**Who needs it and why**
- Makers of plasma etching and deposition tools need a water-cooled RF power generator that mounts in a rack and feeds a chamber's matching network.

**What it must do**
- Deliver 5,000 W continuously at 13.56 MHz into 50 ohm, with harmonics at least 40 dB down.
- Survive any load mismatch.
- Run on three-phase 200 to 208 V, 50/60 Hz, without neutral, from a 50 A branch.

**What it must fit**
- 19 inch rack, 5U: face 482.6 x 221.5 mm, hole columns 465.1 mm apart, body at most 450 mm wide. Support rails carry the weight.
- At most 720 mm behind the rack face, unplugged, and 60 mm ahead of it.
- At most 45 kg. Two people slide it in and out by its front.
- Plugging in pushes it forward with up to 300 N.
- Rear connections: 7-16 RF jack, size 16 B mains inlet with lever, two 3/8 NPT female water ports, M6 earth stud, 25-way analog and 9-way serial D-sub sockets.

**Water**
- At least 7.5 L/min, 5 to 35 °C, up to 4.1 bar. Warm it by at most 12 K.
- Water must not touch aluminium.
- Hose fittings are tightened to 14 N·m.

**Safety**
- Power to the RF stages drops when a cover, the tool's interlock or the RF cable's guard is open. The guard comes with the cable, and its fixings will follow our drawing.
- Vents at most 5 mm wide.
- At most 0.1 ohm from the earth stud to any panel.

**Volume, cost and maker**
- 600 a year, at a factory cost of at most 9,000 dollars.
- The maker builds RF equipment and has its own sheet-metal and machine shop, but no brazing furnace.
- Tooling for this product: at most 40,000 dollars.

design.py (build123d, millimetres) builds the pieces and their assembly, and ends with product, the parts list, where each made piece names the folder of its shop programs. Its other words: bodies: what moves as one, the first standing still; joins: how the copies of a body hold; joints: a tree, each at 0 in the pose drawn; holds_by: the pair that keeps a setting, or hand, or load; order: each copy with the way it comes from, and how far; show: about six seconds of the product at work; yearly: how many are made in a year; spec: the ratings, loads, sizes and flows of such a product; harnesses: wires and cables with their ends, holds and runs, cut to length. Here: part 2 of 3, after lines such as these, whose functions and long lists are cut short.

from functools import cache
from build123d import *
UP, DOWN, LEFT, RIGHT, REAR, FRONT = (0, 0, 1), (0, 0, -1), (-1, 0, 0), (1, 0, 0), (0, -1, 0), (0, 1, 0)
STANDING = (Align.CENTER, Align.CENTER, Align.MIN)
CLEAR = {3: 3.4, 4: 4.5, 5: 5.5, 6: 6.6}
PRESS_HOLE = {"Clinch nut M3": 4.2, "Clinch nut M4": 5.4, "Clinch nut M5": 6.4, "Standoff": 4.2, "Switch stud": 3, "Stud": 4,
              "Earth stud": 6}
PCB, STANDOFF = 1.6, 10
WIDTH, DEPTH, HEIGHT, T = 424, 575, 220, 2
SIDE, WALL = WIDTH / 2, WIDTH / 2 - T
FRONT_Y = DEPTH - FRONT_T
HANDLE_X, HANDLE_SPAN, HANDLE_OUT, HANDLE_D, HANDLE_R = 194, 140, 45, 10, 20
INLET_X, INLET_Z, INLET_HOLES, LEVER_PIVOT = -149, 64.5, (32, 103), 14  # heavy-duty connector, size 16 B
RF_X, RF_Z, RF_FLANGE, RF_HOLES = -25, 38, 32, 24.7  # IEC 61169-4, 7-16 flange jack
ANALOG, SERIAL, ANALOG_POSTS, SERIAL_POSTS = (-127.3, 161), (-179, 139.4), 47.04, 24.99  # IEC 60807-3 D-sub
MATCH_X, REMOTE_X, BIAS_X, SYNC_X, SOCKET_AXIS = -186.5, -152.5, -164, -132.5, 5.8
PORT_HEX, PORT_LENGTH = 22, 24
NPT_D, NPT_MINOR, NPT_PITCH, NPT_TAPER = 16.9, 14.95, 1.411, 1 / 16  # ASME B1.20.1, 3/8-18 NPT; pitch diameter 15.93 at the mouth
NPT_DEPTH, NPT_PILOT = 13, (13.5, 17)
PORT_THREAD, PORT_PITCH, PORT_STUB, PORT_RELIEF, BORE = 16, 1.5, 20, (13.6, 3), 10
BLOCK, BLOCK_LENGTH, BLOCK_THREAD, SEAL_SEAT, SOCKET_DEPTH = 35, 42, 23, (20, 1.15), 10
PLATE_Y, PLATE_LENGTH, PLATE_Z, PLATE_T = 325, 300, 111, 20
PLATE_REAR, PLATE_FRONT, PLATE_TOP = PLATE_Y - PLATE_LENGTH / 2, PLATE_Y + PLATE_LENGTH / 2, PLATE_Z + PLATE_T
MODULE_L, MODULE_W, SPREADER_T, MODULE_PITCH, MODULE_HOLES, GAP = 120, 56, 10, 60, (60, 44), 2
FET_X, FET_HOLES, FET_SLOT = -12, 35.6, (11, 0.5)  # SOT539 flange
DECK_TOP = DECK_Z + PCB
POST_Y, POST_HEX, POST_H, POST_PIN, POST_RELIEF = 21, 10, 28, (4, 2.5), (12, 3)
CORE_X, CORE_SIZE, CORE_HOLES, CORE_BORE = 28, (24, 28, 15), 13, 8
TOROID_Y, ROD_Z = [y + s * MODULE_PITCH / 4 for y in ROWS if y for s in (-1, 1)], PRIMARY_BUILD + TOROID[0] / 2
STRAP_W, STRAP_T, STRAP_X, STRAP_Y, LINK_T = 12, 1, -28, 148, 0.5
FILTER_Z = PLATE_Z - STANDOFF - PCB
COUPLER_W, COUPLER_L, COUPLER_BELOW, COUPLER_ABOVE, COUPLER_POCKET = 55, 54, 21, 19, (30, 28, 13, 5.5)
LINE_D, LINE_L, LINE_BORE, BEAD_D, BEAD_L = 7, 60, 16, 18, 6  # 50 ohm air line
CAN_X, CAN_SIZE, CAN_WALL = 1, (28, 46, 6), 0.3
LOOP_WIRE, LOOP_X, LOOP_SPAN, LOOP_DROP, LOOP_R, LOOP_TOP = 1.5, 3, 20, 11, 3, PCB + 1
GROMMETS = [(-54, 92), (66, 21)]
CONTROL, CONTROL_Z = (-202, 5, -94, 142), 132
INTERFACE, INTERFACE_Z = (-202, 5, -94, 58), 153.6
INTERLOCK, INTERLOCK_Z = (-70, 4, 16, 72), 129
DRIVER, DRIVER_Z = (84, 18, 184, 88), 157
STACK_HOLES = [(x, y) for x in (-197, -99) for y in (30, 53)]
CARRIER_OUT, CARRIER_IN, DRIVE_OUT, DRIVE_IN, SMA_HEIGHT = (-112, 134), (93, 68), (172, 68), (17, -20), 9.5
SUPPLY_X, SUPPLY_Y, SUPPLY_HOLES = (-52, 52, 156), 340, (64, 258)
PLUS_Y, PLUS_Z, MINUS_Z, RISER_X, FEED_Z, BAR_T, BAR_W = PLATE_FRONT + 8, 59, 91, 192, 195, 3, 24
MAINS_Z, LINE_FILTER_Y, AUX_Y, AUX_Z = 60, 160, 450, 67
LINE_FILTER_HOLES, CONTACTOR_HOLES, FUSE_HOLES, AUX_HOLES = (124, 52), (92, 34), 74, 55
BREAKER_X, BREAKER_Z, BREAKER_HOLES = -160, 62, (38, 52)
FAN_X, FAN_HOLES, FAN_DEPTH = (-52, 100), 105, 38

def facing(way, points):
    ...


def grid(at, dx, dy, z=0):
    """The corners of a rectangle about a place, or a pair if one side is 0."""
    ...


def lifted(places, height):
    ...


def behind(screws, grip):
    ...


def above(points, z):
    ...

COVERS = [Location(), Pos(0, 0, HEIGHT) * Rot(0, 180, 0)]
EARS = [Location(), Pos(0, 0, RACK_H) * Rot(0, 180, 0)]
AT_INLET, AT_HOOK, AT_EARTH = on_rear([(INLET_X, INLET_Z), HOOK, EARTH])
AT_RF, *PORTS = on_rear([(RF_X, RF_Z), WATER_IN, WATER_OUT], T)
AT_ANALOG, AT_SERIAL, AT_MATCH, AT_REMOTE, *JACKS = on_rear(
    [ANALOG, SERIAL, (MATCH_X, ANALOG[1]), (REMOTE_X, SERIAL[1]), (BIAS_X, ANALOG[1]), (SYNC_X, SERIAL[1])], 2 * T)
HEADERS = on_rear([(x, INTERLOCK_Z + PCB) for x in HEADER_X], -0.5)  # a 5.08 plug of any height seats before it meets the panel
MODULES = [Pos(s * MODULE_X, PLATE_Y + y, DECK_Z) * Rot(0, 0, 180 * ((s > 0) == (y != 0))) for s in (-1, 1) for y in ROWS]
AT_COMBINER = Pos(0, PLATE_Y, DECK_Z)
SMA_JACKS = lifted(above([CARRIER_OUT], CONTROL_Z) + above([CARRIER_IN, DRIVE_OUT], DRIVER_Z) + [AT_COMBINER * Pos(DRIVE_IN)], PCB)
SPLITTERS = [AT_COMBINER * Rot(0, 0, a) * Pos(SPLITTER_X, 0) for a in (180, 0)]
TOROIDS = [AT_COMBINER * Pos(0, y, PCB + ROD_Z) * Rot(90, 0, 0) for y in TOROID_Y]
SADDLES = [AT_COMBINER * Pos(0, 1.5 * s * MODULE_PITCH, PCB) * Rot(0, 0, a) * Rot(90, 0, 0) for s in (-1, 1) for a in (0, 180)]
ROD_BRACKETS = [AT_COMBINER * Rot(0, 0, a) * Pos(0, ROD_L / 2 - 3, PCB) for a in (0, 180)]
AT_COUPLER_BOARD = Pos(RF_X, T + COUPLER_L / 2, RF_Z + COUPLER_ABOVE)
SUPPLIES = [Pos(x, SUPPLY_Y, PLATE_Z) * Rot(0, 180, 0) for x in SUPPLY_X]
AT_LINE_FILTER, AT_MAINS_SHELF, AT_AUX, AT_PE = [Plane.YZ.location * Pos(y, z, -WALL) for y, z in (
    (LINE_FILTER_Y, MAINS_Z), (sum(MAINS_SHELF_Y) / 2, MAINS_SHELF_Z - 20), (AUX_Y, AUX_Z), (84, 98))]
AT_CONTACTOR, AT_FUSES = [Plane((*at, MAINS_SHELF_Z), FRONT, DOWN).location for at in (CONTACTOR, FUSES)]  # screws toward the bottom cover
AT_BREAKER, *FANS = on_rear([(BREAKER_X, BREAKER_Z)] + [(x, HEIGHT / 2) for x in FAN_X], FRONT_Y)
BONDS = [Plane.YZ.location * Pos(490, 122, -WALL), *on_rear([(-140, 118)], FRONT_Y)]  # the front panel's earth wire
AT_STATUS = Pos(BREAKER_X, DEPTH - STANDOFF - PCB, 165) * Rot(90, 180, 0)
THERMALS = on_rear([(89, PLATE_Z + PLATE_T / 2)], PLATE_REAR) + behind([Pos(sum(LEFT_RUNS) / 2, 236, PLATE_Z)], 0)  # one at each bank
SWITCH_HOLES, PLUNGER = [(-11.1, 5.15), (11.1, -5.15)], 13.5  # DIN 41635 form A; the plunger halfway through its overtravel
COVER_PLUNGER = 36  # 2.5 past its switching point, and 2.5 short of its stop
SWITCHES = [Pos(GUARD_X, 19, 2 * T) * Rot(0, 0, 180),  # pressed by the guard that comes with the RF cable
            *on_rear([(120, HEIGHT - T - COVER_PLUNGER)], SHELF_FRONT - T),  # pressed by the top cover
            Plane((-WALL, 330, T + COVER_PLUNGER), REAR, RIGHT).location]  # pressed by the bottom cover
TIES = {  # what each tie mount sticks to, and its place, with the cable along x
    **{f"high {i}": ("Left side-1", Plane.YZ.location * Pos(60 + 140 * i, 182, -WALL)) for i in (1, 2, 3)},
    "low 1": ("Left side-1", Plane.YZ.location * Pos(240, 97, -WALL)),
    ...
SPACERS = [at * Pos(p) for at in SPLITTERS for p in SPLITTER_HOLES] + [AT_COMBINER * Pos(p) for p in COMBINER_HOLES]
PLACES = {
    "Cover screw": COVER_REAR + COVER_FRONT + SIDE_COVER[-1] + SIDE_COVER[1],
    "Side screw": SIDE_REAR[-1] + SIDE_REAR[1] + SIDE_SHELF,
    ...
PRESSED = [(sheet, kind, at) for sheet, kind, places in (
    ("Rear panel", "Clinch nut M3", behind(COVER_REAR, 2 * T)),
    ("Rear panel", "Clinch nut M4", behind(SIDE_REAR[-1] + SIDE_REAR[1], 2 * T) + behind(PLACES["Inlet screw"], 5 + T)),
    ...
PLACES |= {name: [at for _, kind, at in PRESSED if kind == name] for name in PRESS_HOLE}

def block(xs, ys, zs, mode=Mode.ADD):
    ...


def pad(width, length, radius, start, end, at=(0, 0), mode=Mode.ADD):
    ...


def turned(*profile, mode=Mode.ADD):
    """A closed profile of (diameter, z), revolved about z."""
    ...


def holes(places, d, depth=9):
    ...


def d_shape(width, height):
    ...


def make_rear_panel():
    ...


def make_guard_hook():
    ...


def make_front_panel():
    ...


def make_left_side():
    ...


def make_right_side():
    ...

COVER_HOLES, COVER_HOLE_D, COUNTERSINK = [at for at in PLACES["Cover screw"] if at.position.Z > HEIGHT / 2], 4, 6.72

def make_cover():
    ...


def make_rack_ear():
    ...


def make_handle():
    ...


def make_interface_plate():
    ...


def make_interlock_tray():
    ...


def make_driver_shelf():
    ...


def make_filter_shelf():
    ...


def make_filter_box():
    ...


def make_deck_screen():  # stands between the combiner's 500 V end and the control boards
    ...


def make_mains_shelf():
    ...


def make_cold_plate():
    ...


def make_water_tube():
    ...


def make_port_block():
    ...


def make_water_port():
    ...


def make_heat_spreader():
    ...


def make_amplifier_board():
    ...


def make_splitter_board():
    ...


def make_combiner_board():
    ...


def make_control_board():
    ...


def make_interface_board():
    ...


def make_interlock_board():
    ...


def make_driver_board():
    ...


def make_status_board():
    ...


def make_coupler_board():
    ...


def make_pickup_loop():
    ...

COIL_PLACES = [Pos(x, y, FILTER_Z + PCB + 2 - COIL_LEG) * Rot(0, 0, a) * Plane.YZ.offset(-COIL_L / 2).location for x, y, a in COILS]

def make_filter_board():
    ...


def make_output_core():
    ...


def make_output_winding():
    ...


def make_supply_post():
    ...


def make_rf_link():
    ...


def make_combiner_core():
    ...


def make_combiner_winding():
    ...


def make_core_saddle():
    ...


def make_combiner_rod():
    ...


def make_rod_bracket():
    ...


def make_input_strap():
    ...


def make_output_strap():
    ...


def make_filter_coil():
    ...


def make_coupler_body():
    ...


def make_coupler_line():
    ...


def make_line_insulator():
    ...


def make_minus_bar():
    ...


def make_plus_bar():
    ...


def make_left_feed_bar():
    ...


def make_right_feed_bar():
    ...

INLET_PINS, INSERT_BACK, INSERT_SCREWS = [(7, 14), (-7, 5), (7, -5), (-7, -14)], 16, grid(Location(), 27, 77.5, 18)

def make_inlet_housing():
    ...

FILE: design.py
def make_inlet_seal():
    with BuildPart() as seal:
        pad(44, 94.4, 6, 23, 27)
        chamfer(seal.edges().group_by(Axis.Z)[-1], 1)
        pad(36, 85, 3, 23, 27, mode=Mode.SUBTRACT)
    return seal.part


INLET_ENDS = [Rot(0, 0, a) for a in (0, 180)]


@cache
def make_inlet_earth():
    """An end plate of the insert. It earths the housing, and its blade meets the hood's 3 mm before the pins do."""
    with BuildPart() as plate:
        pad(34, 9, 3, 18, 20, (0, 37.5))
        block((-3.5, 3.5), (32, 34), (-INSERT_BACK, 35))
        block((-5, 5), (25, 34), (-INSERT_BACK - 10, -INSERT_BACK))  # the earth terminal
        holes(lifted(INSERT_SCREWS, 2), CLEAR[3])
    return plate.part


def make_inlet_insert():
    half = [(5, 38), (7, 32), (13, 28), (13, 17), (16, 14), (16, -17), (11, -17), (11, -26), (14, -28), (14, -32), (7, -32), (5, -38)]
    with BuildPart() as insert:
        pad(34, 68, 2, -INSERT_BACK, 20)
        with BuildSketch(Plane.XY.offset(20)):
            Polygon(*reversed(half + [(-x, -y) for x, y in half]), align=None)
            offset(amount=-1.8, kind=Kind.INTERSECTION, mode=Mode.SUBTRACT)
        extrude(amount=13)
        holes(above(INLET_PINS, 20), 5, 20)
        add([at * Pos(0, 0.04) * make_inlet_earth() for at in INLET_ENDS], mode=Mode.SUBTRACT)
    return insert.part


@cache
def make_inlet_pin():
    with BuildPart() as pin:
        turned((0, -20), (5.04, -20), (5.04, 12), (0, 12))
        fillet(pin.edges().sort_by(Axis.Z)[-1], 2)
    return pin.part


def make_inlet_lever():
    with BuildPart() as lever:
        with BuildSketch(Plane.XZ) as cheek:
            Polygon((7, -8), (8, 16), (10, 34), (10, 47), (-2, 47), (-5, 35), (-14, 25),
                    (-31, 17), (-30, 5), (-11, 5), (-7, -8), align=None)
            fillet(cheek.vertices(), 4)
            Circle(3, mode=Mode.SUBTRACT)
        extrude(amount=52, both=True)
        with BuildSketch(Plane.YZ):
            RectangleRounded(104, 94, 14)
            RectangleRounded(95, 76, 9, mode=Mode.SUBTRACT)
        extrude(amount=40, both=True, mode=Mode.INTERSECT)
    return lever.part


RF_NOSE = 38


def make_rf_socket():
    with BuildPart() as socket:
        pad(RF_FLANGE, RF_FLANGE, 3, 0, 4)
        turned((0, 4), (24, 4), (24, 7), (22, 8), (22, 20), (29, 22), (29, RF_NOSE - 0.5), (28, RF_NOSE), (0, RF_NOSE))
        holes([Pos(0, 0, RF_NOSE)], 22.5, 8.2)
        holes([Pos(0, 0, RF_NOSE)], LINE_BORE, RF_NOSE)
        holes(grid(Location(), RF_HOLES, RF_HOLES, 4), CLEAR[3])
    return socket.part


def make_rf_dielectric():
    with BuildPart() as dielectric:
        turned((LINE_D, 0), (LINE_BORE, 0), (LINE_BORE, 20), (LINE_D, 20))
    return dielectric.part


def make_rf_contact():
    with BuildPart() as contact:
        turned((0, -7), (4, -7), (4, 0), (LINE_D, 0), (LINE_D, 28), (5, 28), (5, 19), (0, 19))
    return contact.part


def make_dsub_shell(posts):
    with BuildPart() as shell:
        pad(posts + 6, 2 * SOCKET_AXIS, 1, -12, 0)
        extrude(d_shape(posts - 7.8, 8.2), 6)
        extrude(d_shape(posts - 9, 7), 6, mode=Mode.SUBTRACT)
        holes(grid(Location(), posts, 0), 2.8, 6)
    return shell.part


def make_dsub_insert(posts, pins):
    with BuildPart() as insert:
        extrude(d_shape(posts - 9, 7), 6)
        holes([Pos((i - pins // 2) * 2.77 / 2, 1.42 * (-1) ** i, 6) for i in range(pins)], 1.2, 5)
    return insert.part


@cache
def make_jack_post():
    with BuildPart() as post:
        hexagon(4.75, 0, 4)
        turned((0, 0), (2.8, 0), (2.8, -6), (0, -6))
        holes([Pos(0, 0, 4)], 2.8, 3.2)
    return post.part


def make_match_socket():
    with BuildPart() as socket:
        pad(23.4, 2 * SOCKET_AXIS, 0.5, -16, 2)
        for x in (-5, 5):
            pad(8, 8, 0.5, 0, 2, (x, 0), Mode.SUBTRACT)
        holes(grid(Location(), 10, 0), 4)
    return socket.part


def make_remote_jack():  # 6P modular jack
    with BuildPart() as jack:
        pad(14, 2 * SOCKET_AXIS + 2, 0.5, -16, 3, (0, 1))
        for width, low in ((9.9, -1.5), (6.2, -3), (4, -4.5)):
            block((-width / 2, width / 2), (low, 5.4), (-9, 3), Mode.SUBTRACT)
    return jack.part


def make_coaxial_jack():  # SMB
    with BuildPart() as jack:
        block((-4, 4), (-SOCKET_AXIS, 4), (-10, 0))
        turned((0, 0), (7, 0), (7, 4), (3.7, 4), (3.7, 10), (2.1, 10), (2.1, 6), (0, 6))
    return jack.part


def header_key(tight):
    """The section of a two-pole 5.08 plug: flat above, two lobes below."""
    with BuildSketch() as key:
        with Locations((0, 5.4)):
            Rectangle(10 + 2 * tight, 4 + 2 * tight)
        with Locations((-2.54, 3.4), (2.54, 3.4)):
            Circle(2.3 + tight)
    return key.sketch


@cache
def make_header():
    with BuildPart() as header:
        block((-6, 6), (0, 8.6), (-12, 0))
        extrude(header_key(0), -8, mode=Mode.SUBTRACT)
    return header.part


def make_jumper_plug():
    with BuildPart() as plug:
        block((-5.1, 5.1), (0, 12.8), (0, 11))
        chamfer(plug.edges().filter_by(Axis.X).group_by(Axis.Z)[-1].sort_by(Axis.Y)[-1], 3)
        extrude(header_key(0.02), -8)
        for x in (-2.54, 2.54):
            pad(3.4, 5, 0.5, 5, 11, (x, 4.5), Mode.SUBTRACT)
            holes(facing(FRONT, [(x, 12.8, 4.5)]), 3.4, 2)
    return plug.part


# Bought units

@cache
def make_transistor():
    with BuildPart() as fet:
        pad(10.2, 41.2, 1.5, -FET_SLOT[1], 1.1)
        pad(10, 29, 0.5, 1.1, 4.5)
        with Locations((0, 0, PCB)), GridLocations(0, 13.7, 1, 2):
            Box(20, 11.6, 0.2, align=STANDING)
        holes(grid(Location(), 0, FET_HOLES, 1.1), 3.3)
    return fet.part


@cache
def make_sma_jack():
    with BuildPart() as jack:
        pad(6.4, 6.4, 0.5, 0, 1.6)
        turned((0, 1.6), (6.2, 1.6), (6.2, SMA_HEIGHT), (0, SMA_HEIGHT))
        holes([Pos(0, 0, SMA_HEIGHT)], 4.6, 2)
    return jack.part


def make_detector_can():
    width, length, height = CAN_SIZE
    with BuildPart() as can:
        pad(width, length, 1, 0, height)
        pad(width - 2 * CAN_WALL, length - 2 * CAN_WALL, 1 - CAN_WALL, 0, height - CAN_WALL, mode=Mode.SUBTRACT)
        block((-width, 0), (-6, 6), (0, 0.8), Mode.SUBTRACT)
    return can.part


OUTPUTS = [(0, y - SUPPLY_Y, PLATE_Z - z) for y, z in ((PLATE_FRONT, MINUS_Z), (PLUS_Y, PLUS_Z))]


def make_dc_supply():
    with BuildPart() as supply:
        pad(100, 270, 3, 0, 4)
        pad(100, 246, 3, 4, 65)
        for _, y, z in OUTPUTS:
            block((-10, 10), (120, y), (z - 10, z + 10))
        holes(facing(FRONT, OUTPUTS), 6, 15)
        block((-15, 15), (-131, -120), (35, 55))
        holes(grid(Location(), *SUPPLY_HOLES, 4), CLEAR[4])
    return supply.part


def make_line_filter():
    with BuildPart() as unit:
        pad(136, 64, 3, 0, 3)
        pad(96, 64, 3, 3, 65)
        block((-62, 62), (-19, 19), (28, 52))
        holes(grid(Location(), *LINE_FILTER_HOLES, 3), CLEAR[4])
    return unit.part


def make_contactor():
    with BuildPart() as unit:
        pad(102, 45, 3, 0, 3)
        pad(78, 45, 2, 3, 80)
        pad(40, 45, 2, 80, 92)
        holes([Pos(x, y, 80) for x in (-30, 30) for y in (-13, 0, 13)], 8, 4)
        holes(grid(Location(), *CONTACTOR_HOLES, 3), CLEAR[4])
    return unit.part


def make_fuse_holder():
    with BuildPart() as unit:
        pad(FUSE_HOLES + 10, 25, 3, 0, 3)
        pad(60, 25, 2, 3, 42)
        pad(28, 22, 2, 42, 52)
        holes(grid(Location(), 44, 12, 42), 7, 4)
        holes(grid(Location(), FUSE_HOLES, 0, 3), CLEAR[4])
    return unit.part


def make_auxiliary_supply():
    with BuildPart() as unit:
        pad(99, 82, 2, 0, 30)
        holes(behind(grid(Location(), AUX_HOLES, 0), 0), 3, 7)
    return unit.part


def make_breaker():
    with BuildPart() as unit:
        pad(57, 64, 2, 0, 48)
        pad(51, 35, 2, -4, 0)
        block((-22, 22), (-9, 9), (-4, 10), Mode.SUBTRACT)
        holes(behind(grid(Location(), *BREAKER_HOLES), 0), 3, 7)
    return unit.part


def make_breaker_toggle():
    with BuildPart() as toggle:
        Cylinder(6, 43.8, rotation=(0, 90, 0))
        pad(43.8, 5, 2, -22, 0)
    return toggle.part


def make_fan():
    with BuildPart() as frame:
        pad(120, 120, 6, 0, FAN_DEPTH)
        Hole(58)
        with PolarLocations(0, 2, 45, 180):
            Box(118, 5, 3, align=STANDING)
        turned((0, 0), (46, 0), (46, 4), (8, 4), (8, 20), (0, 20))
        holes(grid(Location(), FAN_HOLES, FAN_HOLES, FAN_DEPTH), CLEAR[4], FAN_DEPTH)
    return frame.part


def make_fan_rotor():
    with BuildPart() as rotor:
        with Locations((0, 0, 20)), PolarLocations(37, 7):
            Box(36, 30, 1.5, rotation=(50, 0, 0))
        turned((8.1, 5), (46, 5), (46, 35), (0, 35), (0, 20), (8.1, 20))
    return rotor.part


def make_interlock_switch():
    with BuildPart() as switch:
        pad(28, 16, 2, 0, 10)
        block((-3, 3), (8, PLUNGER), (2, 8))
        holes(above(SWITCH_HOLES, 10), 3.2, 10)
    return switch.part


def make_cover_switch():
    with BuildPart() as switch:
        pad(28, 16, 2, 0, 10)
        block((-5, 5), (8, 11), (0, 10))
        with BuildSketch(Plane.XZ), Locations((0, 6)):
            Circle(2.5)
        extrude(amount=-COVER_PLUNGER)
        holes(above(SWITCH_HOLES, 10), 3.2, 10)
    return switch.part


def make_thermal_switch():
    with BuildPart() as switch:
        pad(31, 10, 4, 0, 1)
        Cylinder(8, 11, align=STANDING)
        holes(grid(Location(), 24, 0, 1), CLEAR[3])
    return switch.part


def make_grommet():
    with BuildPart() as grommet:
        turned((13, 1.5), (19, 1.5), (19, 0), (16, 0), (16, -T), (19, -T), (19, -T - 1.5), (13, -T - 1.5))
    return grommet.part


@cache
def make_tie_mount():
    with BuildPart() as mount:
        pad(19, 19, 2, 0, 1.5)
        pad(9, 6, 1, 1.5, 4.5)
        block((-2.5, 2.5), (-3, 3), (1.5, 3.2), Mode.SUBTRACT)
    return mount.part


# Standard parts

def hexagon(across, start, end, mode=Mode.ADD):
    with BuildSketch(Plane.XY.offset(start)) as outline:
        RegularPolygon(across / 2, 6, major_radius=False)
    extrude(outline.sketch, end - start, mode=mode)


@cache
def make_pan_screw(d, length):
    head, height = {3: (5.6, 2.4), 4: (8, 3.1), 5: (9.5, 3.7)}[d]
    with BuildPart() as screw:
        turned((0, -length), (d, -length), (d, 0), (head, 0), (head, height), (0, height))
        fillet(screw.edges().sort_by(Axis.Z)[-1], 0.55 * height)
        with Locations((0, 0, height)), PolarLocations(0, 2, 0, 180):
            Box(d, d / 5, height, mode=Mode.SUBTRACT)
    return screw.part


@cache
def make_cap_screw(d, length):
    head, key = {3: (5.5, 2.5), 4: (7, 3), 5: (8.5, 4), 6: (10, 5)}[d]
    with BuildPart() as screw:
        turned((0, -length), (d, -length), (d, 0), (head, 0), (head, d), (0, d))
        hexagon(key, d / 2, d, Mode.SUBTRACT)
    return screw.part


@cache
def make_cover_screw():
    with BuildPart() as screw:
        turned((0, -8), (3, -8), (3, -1.86), (COUNTERSINK, 0), (0, 0))
        hexagon(2, -1.3, 0, Mode.SUBTRACT)
    return screw.part


@cache
def make_nut(d):
    across, height = {3: (5.5, 2.4), 4: (7, 3.2), 6: (10, 5.2)}[d]
    with BuildPart() as nut:
        hexagon(across, 0, height)
        Hole(d / 2)
    return nut.part


@cache
def make_lock_nut(d):
    with BuildPart() as nut:
        add([make_nut(d), make_sleeve(d, 1.6 * d, d + 1)])
    return nut.part


@cache
def make_return_bolt():
    with BuildPart() as bolt:
        hexagon(10, 0, 4)
        turned((0, 0), (6, 0), (6, -16), (0, -16))
    return bolt.part


@cache
def make_clinch_nut(d):
    body, height = {3: (6.3, 1.5), 4: (7.9, 2), 5: (8.7, 2)}[d]
    shank = PRESS_HOLE[f"Clinch nut M{d}"]
    with BuildPart() as nut:
        turned((d, -0.9), (shank, -0.9), (shank, 0), (body, 0), (body, height), (d, height))
    return nut.part


@cache
def make_sleeve(bore, outside, length):
    """A washer, spacer or standoff; with no bore, a stud."""
    with BuildPart() as sleeve:
        turned((bore, 0), (outside, 0), (outside, length), (bore, length))
    return sleeve.part


def make_o_ring():
    with BuildPart() as ring:
        Torus(9.25, 0.75)
    return ring.part


if __name__ == "__main__":
    assembly = Compound(children=[
        Location() * make_rear_panel(),  # Rear panel-1
        Location() * make_front_panel(),  # Front panel-1
        Location() * make_left_side(),  # Left side-1
        Location() * make_right_side(),  # Right side-1
        *[at * make_cover() for at in COVERS],  # Cover
        *[at * make_rack_ear() for at in EARS],  # Rack ear
        *[Pos(s * HANDLE_X, DEPTH, HEIGHT / 2) * Rot(-90, 0, 0) * make_handle() for s in (-1, 1)],  # Handle
        AT_HOOK * make_guard_hook(),  # Guard hook-1
        Location() * make_interface_plate(),  # Interface plate-1
        Location() * make_interlock_tray(),  # Interlock tray-1
        Location() * make_driver_shelf(),  # Driver shelf-1
        Location() * make_filter_shelf(),  # Filter shelf-1
        Location() * make_filter_box(),  # Filter box-1
        Location() * make_deck_screen(),  # Deck screen-1
        Location() * make_mains_shelf(),  # Mains shelf-1
        Location() * make_cold_plate(),  # Cold plate-1
        Location() * make_water_tube(),  # Water tube-1
        *[at * make_port_block() for at in PORTS],  # Port block
        *[at * make_water_port() for at in PORTS],  # Water port
        *[at * make_o_ring() for at in lifted(PORTS, -SEAL_SEAT[1] / 2)],  # O-ring
        *[at * make_heat_spreader() for at in MODULES],  # Heat spreader
        *[at * make_amplifier_board() for at in MODULES],  # Amplifier board
        *[at * Pos(FET_X, 0) * make_transistor() for at in MODULES],  # Transistor
        *[at * Pos(CORE_X, 0, PCB) * make_output_core() for at in MODULES],  # Output core
        *[at * Pos(CORE_X, 0, PCB) * make_output_winding() for at in MODULES],  # Output winding
        *[at * Pos(0, POST_Y, PCB) * make_supply_post() for at in MODULES],  # Supply post
        *[at * make_rf_link() for at in PLACES["RF link"]],  # RF link
        *[at * make_splitter_board() for at in SPLITTERS],  # Splitter board
        AT_COMBINER * make_combiner_board(),  # Combiner board-1
        *[at * make_combiner_core() for at in TOROIDS],  # Combiner core
        *[at * make_combiner_winding() for at in TOROIDS],  # Combiner winding
        *[at * make_core_saddle() for at in SADDLES],  # Core saddle
        Pos(0, PLATE_Y, DECK_TOP + ROD_Z) * Rot(90, 0, 0) * make_combiner_rod(),  # Combiner rod-1
        *[at * make_rod_bracket() for at in ROD_BRACKETS],  # Rod bracket
        Pos(STRAP_X, STRAP_Y) * make_input_strap(),  # Input strap-1
        Pos(0, 0, FILTER_Z) * make_filter_board(),  # Filter board-1
        *[at * make_filter_coil() for at in COIL_PLACES],  # Filter coil
        AT_RF * Pos(0, 0, -LINE_L) * make_output_strap(),  # Output strap-1
        AT_RF * make_coupler_body(),  # Coupler body-1
        AT_RF * make_coupler_line(),  # Coupler line-1
        AT_RF * Pos(0, 0, -COUPLER_L) * make_line_insulator(),  # Line insulator-1
        AT_COUPLER_BOARD * make_coupler_board(),  # Coupler board-1
        *[at * make_pickup_loop() for at in grid(AT_COUPLER_BOARD, 2 * LOOP_X, 0)],  # Pickup loop
        AT_COUPLER_BOARD * Pos(CAN_X, 0, PCB) * make_detector_can(),  # Detector can-1
        Pos(0, 0, CONTROL_Z) * make_control_board(),  # Control board-1
        Pos(0, 0, INTERFACE_Z) * make_interface_board(),  # Interface board-1
        Pos(0, 0, INTERLOCK_Z) * make_interlock_board(),  # Interlock board-1
        Pos(0, 0, DRIVER_Z) * make_driver_board(),  # Driver board-1
        AT_STATUS * make_status_board(),  # Status board-1
        Location() * make_minus_bar(),  # Minus bar-1
        Location() * make_plus_bar(),  # Plus bar-1
        Location() * make_left_feed_bar(),  # Left feed bar-1
        Location() * make_right_feed_bar(),  # Right feed bar-1
        AT_INLET * make_inlet_housing(),  # Inlet housing-1
        AT_INLET * make_inlet_seal(),  # Inlet seal-1
        AT_INLET * make_inlet_insert(),  # Inlet insert-1
        *[AT_INLET * at * make_inlet_pin() for at in above(INLET_PINS, 20)],  # Inlet pin
        *[AT_INLET * at * make_inlet_earth() for at in INLET_ENDS],  # Inlet earth
        *[AT_INLET * at * make_pan_screw(3, 8) for at in lifted(INSERT_SCREWS, 2)],  # Insert screw
        AT_INLET * Pos(0, 0, LEVER_PIVOT) * make_inlet_lever(),  # Inlet lever-1
        AT_RF * make_rf_socket(),  # RF socket-1
        AT_RF * make_rf_dielectric(),  # RF dielectric-1
        AT_RF * make_rf_contact(),  # RF contact-1
        AT_ANALOG * make_dsub_shell(ANALOG_POSTS),  # Analog socket-1
        AT_ANALOG * make_dsub_insert(ANALOG_POSTS, 25),  # Analog insert-1
        AT_SERIAL * make_dsub_shell(SERIAL_POSTS),  # Serial socket-1
        AT_SERIAL * make_dsub_insert(SERIAL_POSTS, 9),  # Serial insert-1
        AT_MATCH * make_match_socket(),  # Match socket-1
        AT_REMOTE * make_remote_jack(),  # Remote jack-1
        *[at * make_coaxial_jack() for at in JACKS],  # Coaxial jack
        *[at * make_header() for at in HEADERS],  # Header
        HEADERS[0] * make_jumper_plug(),  # Jumper plug-1
        *[at * make_sma_jack() for at in SMA_JACKS],  # SMA jack
        *[at * make_dc_supply() for at in SUPPLIES],  # DC supply
        AT_LINE_FILTER * make_line_filter(),  # Line filter-1
        AT_CONTACTOR * make_contactor(),  # Contactor-1
        AT_FUSES * make_fuse_holder(),  # Fuse holder-1
        AT_AUX * make_auxiliary_supply(),  # Auxiliary supply-1
        AT_BREAKER * make_breaker(),  # Breaker-1
        AT_BREAKER * Pos(0, 0, 4) * Rot(-30, 0, 0) * make_breaker_toggle(),  # Breaker toggle-1
        *[at * make_fan() for at in FANS],  # Fan
        *[at * make_fan_rotor() for at in FANS],  # Fan rotor
        SWITCHES[0] * make_interlock_switch(),  # Interlock switch-1
        *[at * make_cover_switch() for at in SWITCHES[1:]],  # Cover switch
        *[at * make_thermal_switch() for at in THERMALS],  # Thermal switch
        *[at * make_grommet() for at in above(GROMMETS, PLATE_Z)],  # Grommet
        *[at * make_tie_mount() for at in PLACES["Tie mount"]],  # Tie mount
        *[at * make_sleeve(4.3, 8, SPREADER_T) for at in lifted(SPACERS, -SPREADER_T)],  # Deck spacer
        *[at * make_sleeve(3.2, 6, 20) for at in above(STACK_HOLES, CONTROL_Z + PCB)],  # Stack spacer
        *[at * make_cover_screw() for at in PLACES["Cover screw"]],  # Cover screw
        *[at * make_pan_screw(4, 8) for at in PLACES["Side screw"]],  # Side screw
        *[at * make_pan_screw(5, 12) for at in PLACES["Plate screw"]],  # Plate screw
        *[at * make_pan_screw(4, 12) for at in PLACES["Ear screw"]],  # Ear screw
        *[at * make_cap_screw(5, 12) for at in PLACES["Handle screw"]],  # Handle screw
        *[at * make_pan_screw(5, 10) for at in PLACES["Bracket screw"]],  # Bracket screw
        *[at * make_pan_screw(5, 10) for at in PLACES["Rear screw"]],  # Rear screw
        *[at * make_pan_screw(4, 10) for at in PLACES["Inlet screw"]],  # Inlet screw
        *[at * make_pan_screw(3, 10) for at in PLACES["RF socket screw"]],  # RF socket screw
        *[at * make_jack_post() for at in PLACES["Jack post"]],  # Jack post
        *[at * make_cap_screw(3, 8) for at in PLACES["Transistor screw"]],  # Transistor screw
        *[at * make_cap_screw(4, 20) for at in PLACES["Deck screw"]],  # Deck screw
        *[at * make_cap_screw(4, 20) for at in PLACES["Spreader screw"]],  # Spreader screw
        *[at * make_pan_screw(3, 8) for at in PLACES["Board screw"]],  # Board screw
        *[at * make_cap_screw(4, 10) for at in PLACES["Post screw"]],  # Post screw
        *[at * make_cap_screw(6, 16) for at in PLACES["Bus screw"]],  # Bus screw
        *[at * make_return_bolt() for at in PLACES["Return bolt"]],  # Return bolt
        *[at * make_cap_screw(4, 12) for at in PLACES["Supply screw"]],  # Supply screw
        *[at * make_pan_screw(4, 8) for at in PLACES["Box screw"]],  # Box screw
        *[at * make_pan_screw(4, 8) for at in PLACES["Screen screw"]],  # Screen screw
        *[at * make_cap_screw(4, 8) for at in PLACES["Line screw"]],  # Line screw
        *[at * make_pan_screw(3, 30) for at in PLACES["Stack screw"]],  # Stack screw
        *[at * make_pan_screw(3, 8) for at in PLACES["Control screw"]],  # Control screw
        *[at * make_pan_screw(3, 8) for at in PLACES["Interlock screw"]],  # Interlock screw
        *[at * make_pan_screw(3, 8) for at in PLACES["Driver screw"]],  # Driver screw
        *[at * make_pan_screw(3, 8) for at in PLACES["Filter screw"]],  # Filter screw
        *[at * make_pan_screw(3, 8) for at in PLACES["Coupler screw"]],  # Coupler screw
        *[at * make_pan_screw(3, 8) for at in PLACES["Status screw"]],  # Status screw
        *[at * make_pan_screw(3, 8) for at in PLACES["Thermal switch screw"]],  # Thermal switch screw
        *[at * make_pan_screw(3, 6) for at in PLACES["Auxiliary screw"]],  # Auxiliary screw
        *[at * make_pan_screw(3, 8) for at in PLACES["Breaker screw"]],  # Breaker screw
        *[at * make_cap_screw(4, 50) for at in PLACES["Fan screw"]],  # Fan screw
        *[at * make_lock_nut(4) for at in PLACES["Fan nut"]],  # Fan nut
        *[at * make_lock_nut(4) for at in PLACES["Mains nut"]],  # Mains nut
        *[at * make_lock_nut(4) for at in PLACES["Shelf nut"]],  # Shelf nut
        *[at * make_lock_nut(3) for at in PLACES["Switch nut"]],  # Switch nut
        *[at * make_nut(6) for at in PLACES["Bus nut"]],  # Bus nut
        *[at * make_nut(6) for at in PLACES["Earth nut"]],  # Earth nut
        *[at * make_sleeve(6.4, 12, 1.6) for at in PLACES["Earth washer"]],  # Earth washer
        *[at * make_sleeve(6.4, 11, 1.6) for at in PLACES["Lock washer"]],  # Lock washer
        *[at * make_sleeve(6.4, 14, 1.5) for at in PLACES["Bus washer"]],  # Bus washer
        *[at * make_sleeve(6.4, 14, 1.5) for at in PLACES["Return washer"]],  # Return washer
        *[at * make_sleeve(4.3, 9, 1) for at in PLACES["Post washer"]],  # Post washer
        *[at * make_sleeve(4.3, 9, 1) for at in PLACES["Spreader washer"]],  # Spreader washer
        *[at * make_sleeve(4.3, 9, 1) for at in PLACES["Line washer"]],  # Line washer
        *[at * make_sleeve(0, 6, 20) for at in PLACES["Earth stud"]],  # Earth stud
        *[at * make_sleeve(0, 4, 12) for at in PLACES["Stud"]],  # Stud
        *[at * make_sleeve(0, 3, 18) for at in PLACES["Switch stud"]],  # Switch stud
        *[at * make_sleeve(3, 4.2, STANDOFF) for at in PLACES["Standoff"]],  # Standoff
        *[at * make_clinch_nut(3) for at in PLACES["Clinch nut M3"]],  # Clinch nut M3
        *[at * make_clinch_nut(4) for at in PLACES["Clinch nut M4"]],  # Clinch nut M4
        *[at * make_clinch_nut(5) for at in PLACES["Clinch nut M5"]],  # Clinch nut M5
    ])


def made(material, finish, *names):
    return {name: {"folder": name.lower().replace(" ", "_"), "material": material, "finish": finish} for name in names}


def standard(size, *names, finish="stainless steel"):
    return {name: {"bought": size, "finish": finish} for name in names}


def bought(name, material, finish, grams, threads=()):
    return {"bought": name, "material": material, "finish": finish, "grams": grams, "threads": list(threads)}


def threads(places, d, pitch, depth, male=False):
    return [{"male": male, "d": d, "pitch": pitch, "from": at.position, "to": (at * Pos(0, 0, -depth)).position} for at in places]


def every(name, places):
    return [f"{name}-{i}" for i in range(1, len(places) + 1)]


def put(copies, way=UP, travel=60, **more):
    return {"put": copies.split(", ") if isinstance(copies, str) else copies, "from": way, "travel": travel, **more}


def fit(*names, only=None, travel=22):
    """Steps that bring fasteners in along their own axes."""
    steps = []
    for name in names:
        ways = {}
        for copy, at in zip(every(name, PLACES[name]), PLACES[name]):
            if only is None or copy in only:
                ways.setdefault(tuple(round(v) for v in at.z_axis.direction), []).append(copy)
        steps += [put(copies, way, travel) for way, copies in ways.items()]
    return steps


def unit(name, steps, way=UP, travel=60):
    """A sub-assembly that is built aside and then put in."""
    return [{"group": name, "steps": steps}, put("@" + name, way, travel)]


CLINCHED = [[copy, f"{sheet}-1", "press"] for name in PRESS_HOLE
            for copy, sheet in zip(every(name, PLACES[name]), [s for s, kind, _ in PRESSED if kind == name])]
STUCK = [[copy, host, "glue"] for copy, (host, _) in zip(every("Tie mount", TIES), TIES.values())]


def prepared(piece, way=UP):
    """A piece, then its self-clinching fasteners and tie mounts."""
    return [put(piece, way), *fit(*PRESS_HOLE, "Tie mount", only=[copy for copy, host, _ in CLINCHED + STUCK if host == piece])]


def plug(board, ref):
    return {"board": f"{board} board-1", "ref": ref}


def terminals(copy, at, out, row, pitch, by="ferrule"):
    return {"on": copy, "by": by, "at": at, "out": out, "row": row, "pitch": pitch}


def ring(stud, at, out):
    return {"on": f"Earth stud-{stud}", "by": "ring M6", "at": (at * Pos(0, 0, 1.6)).position, "out": out, "row": at.z_axis.direction}


def ties(bundle, *names):
    return {name: {"tie": copy, "at": (at * Pos(0, 0, 4.7 + bundle / 2)).position, "along": at.x_axis.direction}
            for copy, (name, (_, at)) in zip(every("Tie mount", TIES), TIES.items()) if name in names}


def pin_to_pin(name, a, b, via, size, wires, holds=None, after="Box screw-1", cover="ties"):
    """A harness between two ends; wires are (net, colour, amps) in pin order."""
    return {"name": name, "after": after, "ends": {"a": a, "b": b}, "holds": holds or {},
            "runs": [{"via": ["a", *via, "b"], "cover": cover}],
            "wires": [[net, f"a.{i}", f"b.{i}", f"{size} {colour}", amps] for i, (net, colour, amps) in enumerate(wires, 1)]}


def sma(jack):
    return {"on": f"SMA jack-{jack}", "by": "SMA", "at": (SMA_JACKS[jack - 1] * Pos(0, 0, SMA_HEIGHT)).position, "out": UP}


def coax(name, a, b, via, tie):
    return {"name": name, "after": "Box screw-1", "ends": {"a": a, "b": b}, "holds": ties(2.5, tie), "runs": [["a", *via, "b"]],
            "cables": [{"kind": "coax RG316", "d": 2.5, "from": "a", "to": "b", "amps": 0.3}]}


def signals(nets):
    return [(net, colour, 0.02) for net, colour in zip(nets.split(), 2 * ("white", "yellow", "blue", "orange", "violet", "grey"))]


def rail(net, amps):
    return [(net, "red", amps), ("GND", "black", amps)]


PHASES = [("L1", "brown", 38), ("L2", "black", 38), ("L3", "grey", 38)]
AUX_PHASES = [(net, colour, 0.5) for net, colour, _ in PHASES[1:]]
INLET_L1, _, INLET_L2, INLET_L3 = [(INLET_X + x, INSERT_BACK, INLET_Z + z) for x, z in INLET_PINS]  # the second pin is spare
FILTER_IN, FILTER_OUT = [terminals("Line filter-1", (40 - WALL, LINE_FILTER_Y + 62 * s, MAINS_Z), (0, s, 0), DOWN, 12) for s in (-1, 1)]
CONTACTOR_OUT, CONTACTOR_IN = [terminals("Contactor-1", (AT_CONTACTOR * Pos(39 * s, 0, 60)).position, (0, s, 0), RIGHT, 13) for s in (-1, 1)]
FUSE_OUT, FUSE_IN = [terminals("Fuse holder-1", (AT_FUSES * Pos(30 * s, 0, 32)).position, (0, s, 0), RIGHT, 12) for s in (-1, 1)]
BREAKER_OUT, BREAKER_IN = [terminals("Breaker-1", (BREAKER_X, FRONT_Y - 48, BREAKER_Z + 22 * s), REAR, RIGHT, 19) for s in (-1, 1)]
HARNESSES = [
    pin_to_pin("Inlet", {"on": "Inlet insert-1", "by": "ferrule", "at": (INLET_X, INSERT_BACK, INLET_Z), "out": FRONT,
                         "pins": {"1": INLET_L1, "2": INLET_L2, "3": INLET_L3}}, FILTER_IN, [79], "10 mm2", PHASES),
    pin_to_pin("Earth", terminals("Inlet earth-1", (INLET_X, INSERT_BACK + 10, INLET_Z + 29.5), FRONT, UP, 10), ring(2, AT_PE, REAR),
               [82], "10 mm2", [("PE", "green-yellow", 0)], after="Lock washer-3"),
    pin_to_pin("Front earth", ring(3, BONDS[0], FRONT), ring(4, BONDS[1], LEFT),
               [100], "6 mm2", [("PE", "green-yellow", 0)], after="Lock washer-3"),
    pin_to_pin("Line", FILTER_OUT, BREAKER_IN, [110, "line 1", 125, "line 2", 83], "10 mm2", PHASES, ties(13, "line 1", "line 2")),
    pin_to_pin("Load", BREAKER_OUT, CONTACTOR_IN, [83, "load", 100], "10 mm2", PHASES, ties(13, "load")),
    pin_to_pin("Fuse feed",  # every wire that only the 40 A breaker guards is 10 mm2
               terminals("Breaker-1", (BREAKER_X + 9.5, FRONT_Y - 48, BREAKER_Z - 8), REAR, RIGHT, 19), FUSE_IN, [81], "10 mm2", AUX_PHASES),
    pin_to_pin("Auxiliary mains", FUSE_OUT, terminals("Auxiliary supply-1", (12 - WALL, AUX_Y - 49.5, AUX_Z), REAR, UP, 9.5),
               [110, (-160, 364, 68)], "1.5 mm2", AUX_PHASES),
    {"name": "Supplies", "after": "Box screw-1",
     "ends": {"k": CONTACTOR_OUT, **{f"s{i}": terminals(f"DC supply-{i}", (x, SUPPLY_Y - 131, PLATE_Z - 45), REAR, RIGHT, 13)
                                    for i, x in enumerate(SUPPLY_X, 1)}},
     "holds": {**ties(18, "mains"), "y1": {"at": (-92, 168, 28), "along": (1, 0.3, 0)}, "y2": {"at": (5, 182, 30), "along": RIGHT}},
     "runs": [{"via": ["k", 70, "mains", 58, "y1", 105, "y2", 172, (85, 190, 42), (135, 180, 58), "s3"], "cover": "ties"},
              ["y1", 73, "s1"], ["y2", 75, "s2"]],
     "wires": [[PHASES[n][0], f"k.{n + 1}", f"s{i + 1}.{pin + 1}", f"10 mm2 {PHASES[n][1]}", 17]
               for i in range(3) for pin in (0, 1) for n in [(i + pin) % 3]]},

    {"name": "Supply control", "after": "Box screw-1",  # SHARE evens the load, and reads 4 V at the rated 206 A
     "ends": {"s0": plug("Control", "J11"),
              **{f"s{i}": {"on": f"DC supply-{i}", "by": "JST PH 4", "at": (x, SUPPLY_Y - 123, PLATE_Z - 18), "out": REAR, "row": UP}
                 for i, x in enumerate(SUPPLY_X, 1)}},
     "holds": ties(3, "share"),
     "runs": [{"via": via, "cover": "sleeve"} for via in (["s0", 95, "share", 125, "s1"], ["s1", 135, "s2"], ["s2", 135, "s3"])],
     "wires": [[net, f"s{i}.{pin}", f"s{i + 1}.{pin}", f"AWG28 {colour}", amps]
               for i in range(3) for pin, (net, colour, amps) in enumerate(signals("SHARE GND POWER DC_OK"), 1)]},
    {"name": "24 V and coil", "after": "Box screw-1",
     "ends": {"board": plug("Interlock", "J4"),
              "aux": terminals("Auxiliary supply-1", (12 - WALL, AUX_Y - 49.5, AUX_Z + 28), REAR, UP, 9.5),
              "coil": terminals("Contactor-1", (AT_CONTACTOR * Pos(-5, -22.5, 40)).position, LEFT, FRONT, 9),
              "cover": terminals("Cover switch-2", (SWITCHES[2] * Pos(14, 0, 5)).position, REAR, UP, 4, "lead"),
              "heat": terminals("Thermal switch-2", (THERMALS[1] * Pos(0, 8, 7)).position, REAR, RIGHT, 4, "lead")},
     "holds": ties(6, "low 1", "low 2", "plate", "shelf 1"),
     "runs": [*[{"via": via, "cover": "sleeve"} for via in (  # a second insulation among the mains wires
                  ["aux", 48, "low 2", 115, "low 1"], ["coil", 95, "low 1"], ["cover", 105, "low 1"], ["heat", 135, (-192, 168, 102), "plate"])],
              {"via": ["low 1", 110, (-202, 170, 103), "plate", 148, (-150, 166, 131), (-113, 166, 132), (-80, 145, 130),
                       "shelf 1", 85, (-68, 82, 150), "board"], "cover": "ties"}],
     "wires": [["+24V", "aux.1", "board.1", "AWG20 red", 2], ["GND", "aux.2", "board.2", "AWG20 black", 2],
               ["COIL", "coil.1", "board.3", "AWG20 orange", 0.2], ["COIL0", "coil.2", "board.4", "AWG20 blue", 0.2],
               ["CHAIN5", "cover.1", "board.5", "AWG22 orange", 0.2], ["CHAIN6", "cover.2", "board.6", "AWG22 orange", 0.2],
               ["CHAIN6", "heat.1", "board.7", "AWG22 white", 0.2], ["COIL", "heat.2", "board.8", "AWG22 white", 0.2]]},
    {"name": "Cover and thermal switches", "after": "Box screw-1",
     "ends": {"board": plug("Interlock", "J6"),
              "cover": terminals("Cover switch-1", (SWITCHES[1] * Pos(-14, 0, 5)).position, LEFT, UP, 4, "lead"),
              "heat": terminals("Thermal switch-1", (THERMALS[0] * Pos(0, 0, 11)).position, REAR, RIGHT, 6, "lead")},
     "holds": ties(4, "shelf 4"), "runs": [["heat", 95, "shelf 4", 70, "board"], ["cover", 105, (62, 108, 150), "shelf 4"]],
     "wires": [["CHAIN3", "board.1", "cover.1", "AWG22 orange", 0.2], ["CHAIN4", "board.2", "cover.2", "AWG22 orange", 0.2],
               ["CHAIN4", "board.3", "heat.1", "AWG22 white", 0.2], ["CHAIN5", "board.4", "heat.2", "AWG22 white", 0.2]]},
    pin_to_pin("Guard switch", terminals("Interlock switch-1", (SWITCHES[0] * Pos(-14, 0, 5)).position, RIGHT, FRONT, 4, "lead"),
               plug("Interlock", "J5"), [210, (*GROMMETS[1], 40), (*GROMMETS[1], 115), (35, 30, 158)], "AWG22",
               [("CHAIN2", "orange", 0.2), ("CHAIN3", "orange", 0.2)], after="Line screw-1", cover="twisted"),
    {"name": "Coupler", "after": "Line screw-1", "ends": {"a": plug("Coupler", "J1"), "b": plug("Control", "J2")},
     "runs": [["a", 225, (-50, 60, 84), (*GROMMETS[0], 105), (*GROMMETS[0], 120), (-78, 93, 178), "b"]],
     "cables": [{"kind": "4x0.08 screened PTFE cable", "d": 2.8, "from": "a", "to": "b",
                 "cores": [[net, str(pin), str(pin), colour, 0.01] for pin, (net, colour) in enumerate(
                     [("FWD", "white"), ("GND", "black"), ("+5V", "red"), ("GND", "screen"), ("REV", "yellow")], 1)]}]},
    pin_to_pin("Control", plug("Interlock", "J7"), plug("Control", "J1"), [65], "AWG22", rail("+24V", 1.2) + signals("LOOP FLOW VALVE POWER")),
    pin_to_pin("Interface", plug("Control", "J4"), plug("Interface", "J1"), [70], "AWG26",
               rail("+5V", 0.1) + signals("SET RFON BIAS MATCH_TX MATCH_RX FWD_PWM REV_PWM RUN FAULT +24V")),
    pin_to_pin("Driver", plug("Control", "J5"), plug("Driver", "J1"), [120, "shelf 2", 150, (50, 62, 170)], "AWG24",
               rail("+24V", 0.3) + signals("LEVEL"), ties(3, "shelf 2")),
    pin_to_pin("Status", plug("Control", "J3"), plug("Status", "J1"), [90, "high 1", 145, "high 2", 145, "high 3", 90], "AWG22",
               rail("+24V", 0.8) + signals("RUN_LAMP FAULT_LAMP"), ties(4, "high 1", "high 2", "high 3")),
    pin_to_pin("Left fan", plug("Status", "J2"), terminals("Fan-1", (FANS[0] * Pos(-60, 20, 30)).position, LEFT, UP, 2, "lead"),
               [50], "AWG24", rail("+24V", 0.4), cover="twisted"),
    pin_to_pin("Right fan", plug("Status", "J3"), terminals("Fan-2", (FANS[1] * Pos(-40, 60, 10)).position, UP, RIGHT, 2, "lead"),
               [120, "front", 130], "AWG24", rail("+24V", 0.4), ties(3, "front"), cover="twisted"),
    coax("Carrier", sma(1), sma(2), [145, "shelf 3", 165, (55, 90, 190)], "shelf 3"),
    coax("Drive", sma(3), sma(4), [125, "right", 270, (100, 275, 200)], "right"),
    {"name": "Interlock jumper", "after": "Box screw-1", "runs": [["a", 38, (-67, -17, 133), (-63, -19, 125), (-56, -17, 129), "b"]],
     "ends": {end: terminals("Jumper plug-1", (HEADERS[0] * Pos(x, 4.5, 11)).position, REAR, RIGHT, 5, "screw")
              for end, x in (("a", -2.54), ("b", 2.54))},
     "wires": [["CHAIN1", "a.1", "b.1", "AWG22 black", 0.2]]},
]

INLET = "heavy-duty mains inlet, size 16 B bulkhead housing with lever, 4 pins 80 A and leading earth, finger-proof terminals"
RF_JACK = "7-16 flange jack, 50 ohm, captive centre contact with M4 stub"
BREAKER, FAN = "circuit breaker 3-pole 40 A 240 V, finger-proof twin cage terminals", "fan 120 x 38, 24 V 9 W"

product = {
    "name": "RF power generator, 5 kW, 13.56 MHz",
    "yearly": 600,
    "pieces": {
        **made("aluminium 5052-H32", "aluminium", "Rear panel", "Left side", "Right side", "Guard hook", "Interface plate",
               "Interlock tray", "Driver shelf", "Filter shelf", "Filter box", "Deck screen", "Mains shelf"),
        **made("aluminium 5052-H32", "#9a9ea8 paint", "Cover"),
        **made("aluminium 5052-H32", "black paint", "Front panel", "Rack ear"),
        **made("aluminium 6061-T6", "aluminium", "Cold plate", "Coupler body"),
        **made("stainless steel 304", "stainless steel", "Handle"),
        **made("copper", "copper", "Water tube"),
        **made("copper", "nickel", "Heat spreader"),
        **made("copper", "tin", "Minus bar", "Plus bar", "Left feed bar", "Right feed bar"),
        **made("copper", "silver", "RF link", "Combiner rod", "Rod bracket", "Input strap", "Output strap", "Filter coil", "Pickup loop"),
        **made("brass C360", "silver", "Supply post", "Coupler line"),
        **made("PTFE", "white plastic", "Line insulator"),
        **made("pultruded GRP", "#c9c5a8 plastic", "Core saddle"),
        **made("ceramic ferrite NiZn", "#2c2c2e plastic", "Output core", "Combiner core"),
        **made("copper winding", "copper", "Output winding", "Combiner winding"),
        **made("FR4", "green", "Amplifier board", "Splitter board", "Combiner board", "Filter board", "Coupler board",
               "Control board", "Interface board", "Interlock board", "Driver board",
               "Status board"),
        "Port block": {"folder": "port_block", "material": "brass CW617N", "finish": "brass",
                       "threads": threads([Location()], PORT_THREAD, PORT_PITCH, BLOCK_THREAD)},
        "Water port": {"folder": "water_port", "material": "stainless steel 316", "finish": "stainless steel",
                       "threads": threads([Pos(0, 0, -PORT_RELIEF[1])], PORT_THREAD, PORT_PITCH, PORT_STUB - PORT_RELIEF[1], True)
                       + threads([Pos(0, 0, PORT_LENGTH)], NPT_D, NPT_PITCH, NPT_DEPTH)},
        "O-ring": {"bought": "ORING 17x1.5", "material": "rubber EPDM"},
        "Transistor": bought("dual RF power MOSFET, 200 V breakdown, SOT539 flange", "copper", "white plastic", 14),
        "Inlet housing": bought(INLET, "aluminium A380", "#63666b paint", 130, threads(INSERT_SCREWS, 3, 0.5, 8)),
        "Inlet seal": bought(INLET, "rubber NBR", "black rubber", 5),
        "Inlet insert": bought(INLET, "PC V0", "#b5b3a0 plastic", 90),
        "Inlet pin": bought(INLET, "brass C360", "silver", 5),
        "Inlet earth": bought(INLET, "brass C260", "nickel", 15),
        "Insert screw": bought(INLET, "mild steel S235", "zinc steel", 1, threads([Location()], 3, 0.5, 8, True)),
        "Inlet lever": bought(INLET, "PC V0", "#74787d plastic", 35),
        "RF socket": bought(RF_JACK, "brass C360", "nickel", 110, threads([Pos(0, 0, RF_NOSE)], 29, 1.5, 14, True)),
        "RF dielectric": bought(RF_JACK, "PTFE", "white plastic", 7),
        "RF contact": bought(RF_JACK, "phosphor bronze", "gold", 8, threads([Location()], 4, 0.7, 7, True)),
        "Analog socket": bought("D-sub 25 socket, angled", "steel DC01", "nickel", 14,
                                threads(grid(Location(), ANALOG_POSTS, 0), 2.8, 0.635, 6)),
        "Analog insert": bought("D-sub 25 socket, angled", "PBT-GF30 V0", "black plastic", 2),
        "Serial socket": bought("D-sub 9 socket, angled", "steel DC01", "nickel", 7,
                                threads(grid(Location(), SERIAL_POSTS, 0), 2.8, 0.635, 6)),
        "Serial insert": bought("D-sub 9 socket, angled", "PBT-GF30 V0", "black plastic", 1),
        "Jack post": bought("D-sub jack screw 4-40", "brass C360", "nickel", 1, threads([Location()], 2.8, 0.635, 6, True)),
        "Match socket": bought("duplex fibre link socket", "PBT-GF30 V0", "black plastic", 4),
        "Remote jack": bought("modular jack 6P6C", "PBT-GF30 V0", "dark grey plastic", 3),
        "Coaxial jack": bought("SMB jack, angled", "brass C360", "nickel", 4),
        "SMA jack": bought("SMA jack, upright", "brass C360", "gold", 2),
        "Header": bought("pluggable terminal header 5.08, 2 poles", "PA6 V0", "#c8581e plastic", 1),
        "Jumper plug": bought("pluggable terminal plug 5.08, 2 poles", "PA6 V0", "#c8581e plastic", 3),
        "DC supply": bought("baseplate-cooled power supply, 208 V in, 48 V 3300 W out, fused, with current share and remote on",
                            "aluminium 6061-T6", "aluminium", 3800, threads(facing(FRONT, OUTPUTS), 6, 1, 15)),
        "Line filter": bought("three-phase line filter 250 V 50 A, finger-proof terminals", "steel DC01", "zinc steel", 1100),
        "Contactor": bought("contactor 3-pole 50 A, coil 24 V 5 W, finger-proof twin cage terminals",
                            "PA6-GF30 V0", "light grey plastic", 550),
        "Fuse holder": bought("fuse holder 2-pole, finger-proof terminals to 16 mm2, with fuses T 2 A 250 V",
                              "PA6 V0", "dark grey plastic", 70),
        "Auxiliary supply": bought("enclosed power supply, 208 V in, 24 V 50 W out, fused, finger-proof terminals",
                                   "aluminium 5052-H32", "aluminium", 230,
                                   threads(behind(grid(Location(), AUX_HOLES, 0), 0), 3, 0.5, 7)),
        "Breaker": bought(BREAKER, "bakelite", "black plastic", 300, threads(behind(grid(Location(), *BREAKER_HOLES), 0), 3, 0.5, 7)),
        "Breaker toggle": bought(BREAKER, "PA6-GF30 V0", "white plastic", 10),
        "Fan": bought(FAN, "PBT-GF30 V0", "black plastic", 190),
        "Fan rotor": bought(FAN, "PBT-GF30 V0", "black plastic", 90),
        "Interlock switch": bought("microswitch with leads, 24 V 5 A", "PBT-GF30 V0", "black plastic", 8),
        "Cover switch": bought("door interlock switch with leads, 5 mm overtravel, 24 V 5 A", "PBT-GF30 V0", "black plastic", 12),
        "Detector can": bought("board-level screening can with clip-on lid, 28 x 46 x 6", "nickel silver", "nickel", 6),
        "Thermal switch": bought("thermostat with leads, opens at 75 C", "bakelite", "black plastic", 6),
        "Grommet": bought("grommet 13 x 16 x 2", "rubber EPDM", "black rubber", 1),
        "Tie mount": bought("adhesive cable tie mount 19 x 19", "PA6", "white plastic", 1),
        "Lock washer": bought("toothed lock washer DIN 6798 A 6.4", "stainless steel 304", "stainless steel", 1),
        **{f"{use} washer": bought(f"conical spring washer DIN 6796 for M{d}", "stainless steel 304", "stainless steel", grams)
           for use, d, grams in (("Bus", 6, 1.4), ("Return", 6, 1.4), ("Post", 4, 0.4), ("Line", 4, 0.4), ("Spreader", 4, 0.4))},
        "Deck spacer": bought("spacer 8 x 4.3 x 10", "brass C360", "nickel", 3),
        "Stack spacer": bought("spacer 6 x 3.2 x 20", "brass C360", "nickel", 3),
        **standard("ISO10642 M3x8", "Cover screw"),
        **standard("ISO7045 M5x10", "Bracket screw", "Rear screw", finish="blackened steel"),
        **standard("ISO7045 M5x12", "Plate screw", finish="blackened steel"),
        **standard("ISO7045 M4x8", "Side screw", "Box screw", "Screen screw", finish="blackened steel"),
        **standard("ISO7045 M4x10", "Inlet screw", finish="blackened steel"),
        **standard("ISO7045 M4x12", "Ear screw", finish="blackened steel"),
        **standard("ISO7045 M3x8", "Control screw", "Interlock screw", "Driver screw", "Filter screw", "Coupler screw",
                   "Status screw", "Thermal switch screw", "Breaker screw", "Board screw"),
        **standard("ISO7045 M3x6", "Auxiliary screw"),
        **standard("ISO7045 M3x10", "RF socket screw"),
        **standard("ISO7045 M3x30", "Stack screw"),
        **standard("ISO4762 M3x8", "Transistor screw"),
        **standard("ISO4762 M4x8", "Line screw"),
        **standard("ISO4762 M4x10", "Post screw"),
        **standard("ISO4762 M4x12", "Supply screw"),
        **standard("ISO4762 M4x20", "Deck screw", "Spreader screw"),
        **standard("ISO4762 M4x50", "Fan screw"),
        **standard("ISO4762 M5x12", "Handle screw"),
        **standard("ISO4762 M6x16", "Bus screw"),
        **standard("ISO4017 M6x16", "Return bolt"),
        **standard("ISO10511 M3", "Switch nut"),
        **standard("ISO10511 M4", "Fan nut", "Mains nut", "Shelf nut"),
        **standard("ISO4032 M6", "Bus nut", "Earth nut"),
        **standard("ISO7089 M6", "Earth washer"),
        **standard("STUD M6x20", "Earth stud"),
        **standard("STUD M3x18", "Switch stud"),
        **standard("STUD M4x12", "Stud"),
        **standard("STANDOFF M3x10", "Standoff"),
        **{f"Clinch nut M{d}": {"bought": f"CLINCH M{d}"} for d in (3, 4, 5)},
    },
    "bodies": {"frame": [], "lever": ["Inlet lever-1"], "toggle": ["Breaker toggle-1"],
               "rotor 1": ["Fan rotor-1"], "rotor 2": ["Fan rotor-2"]},
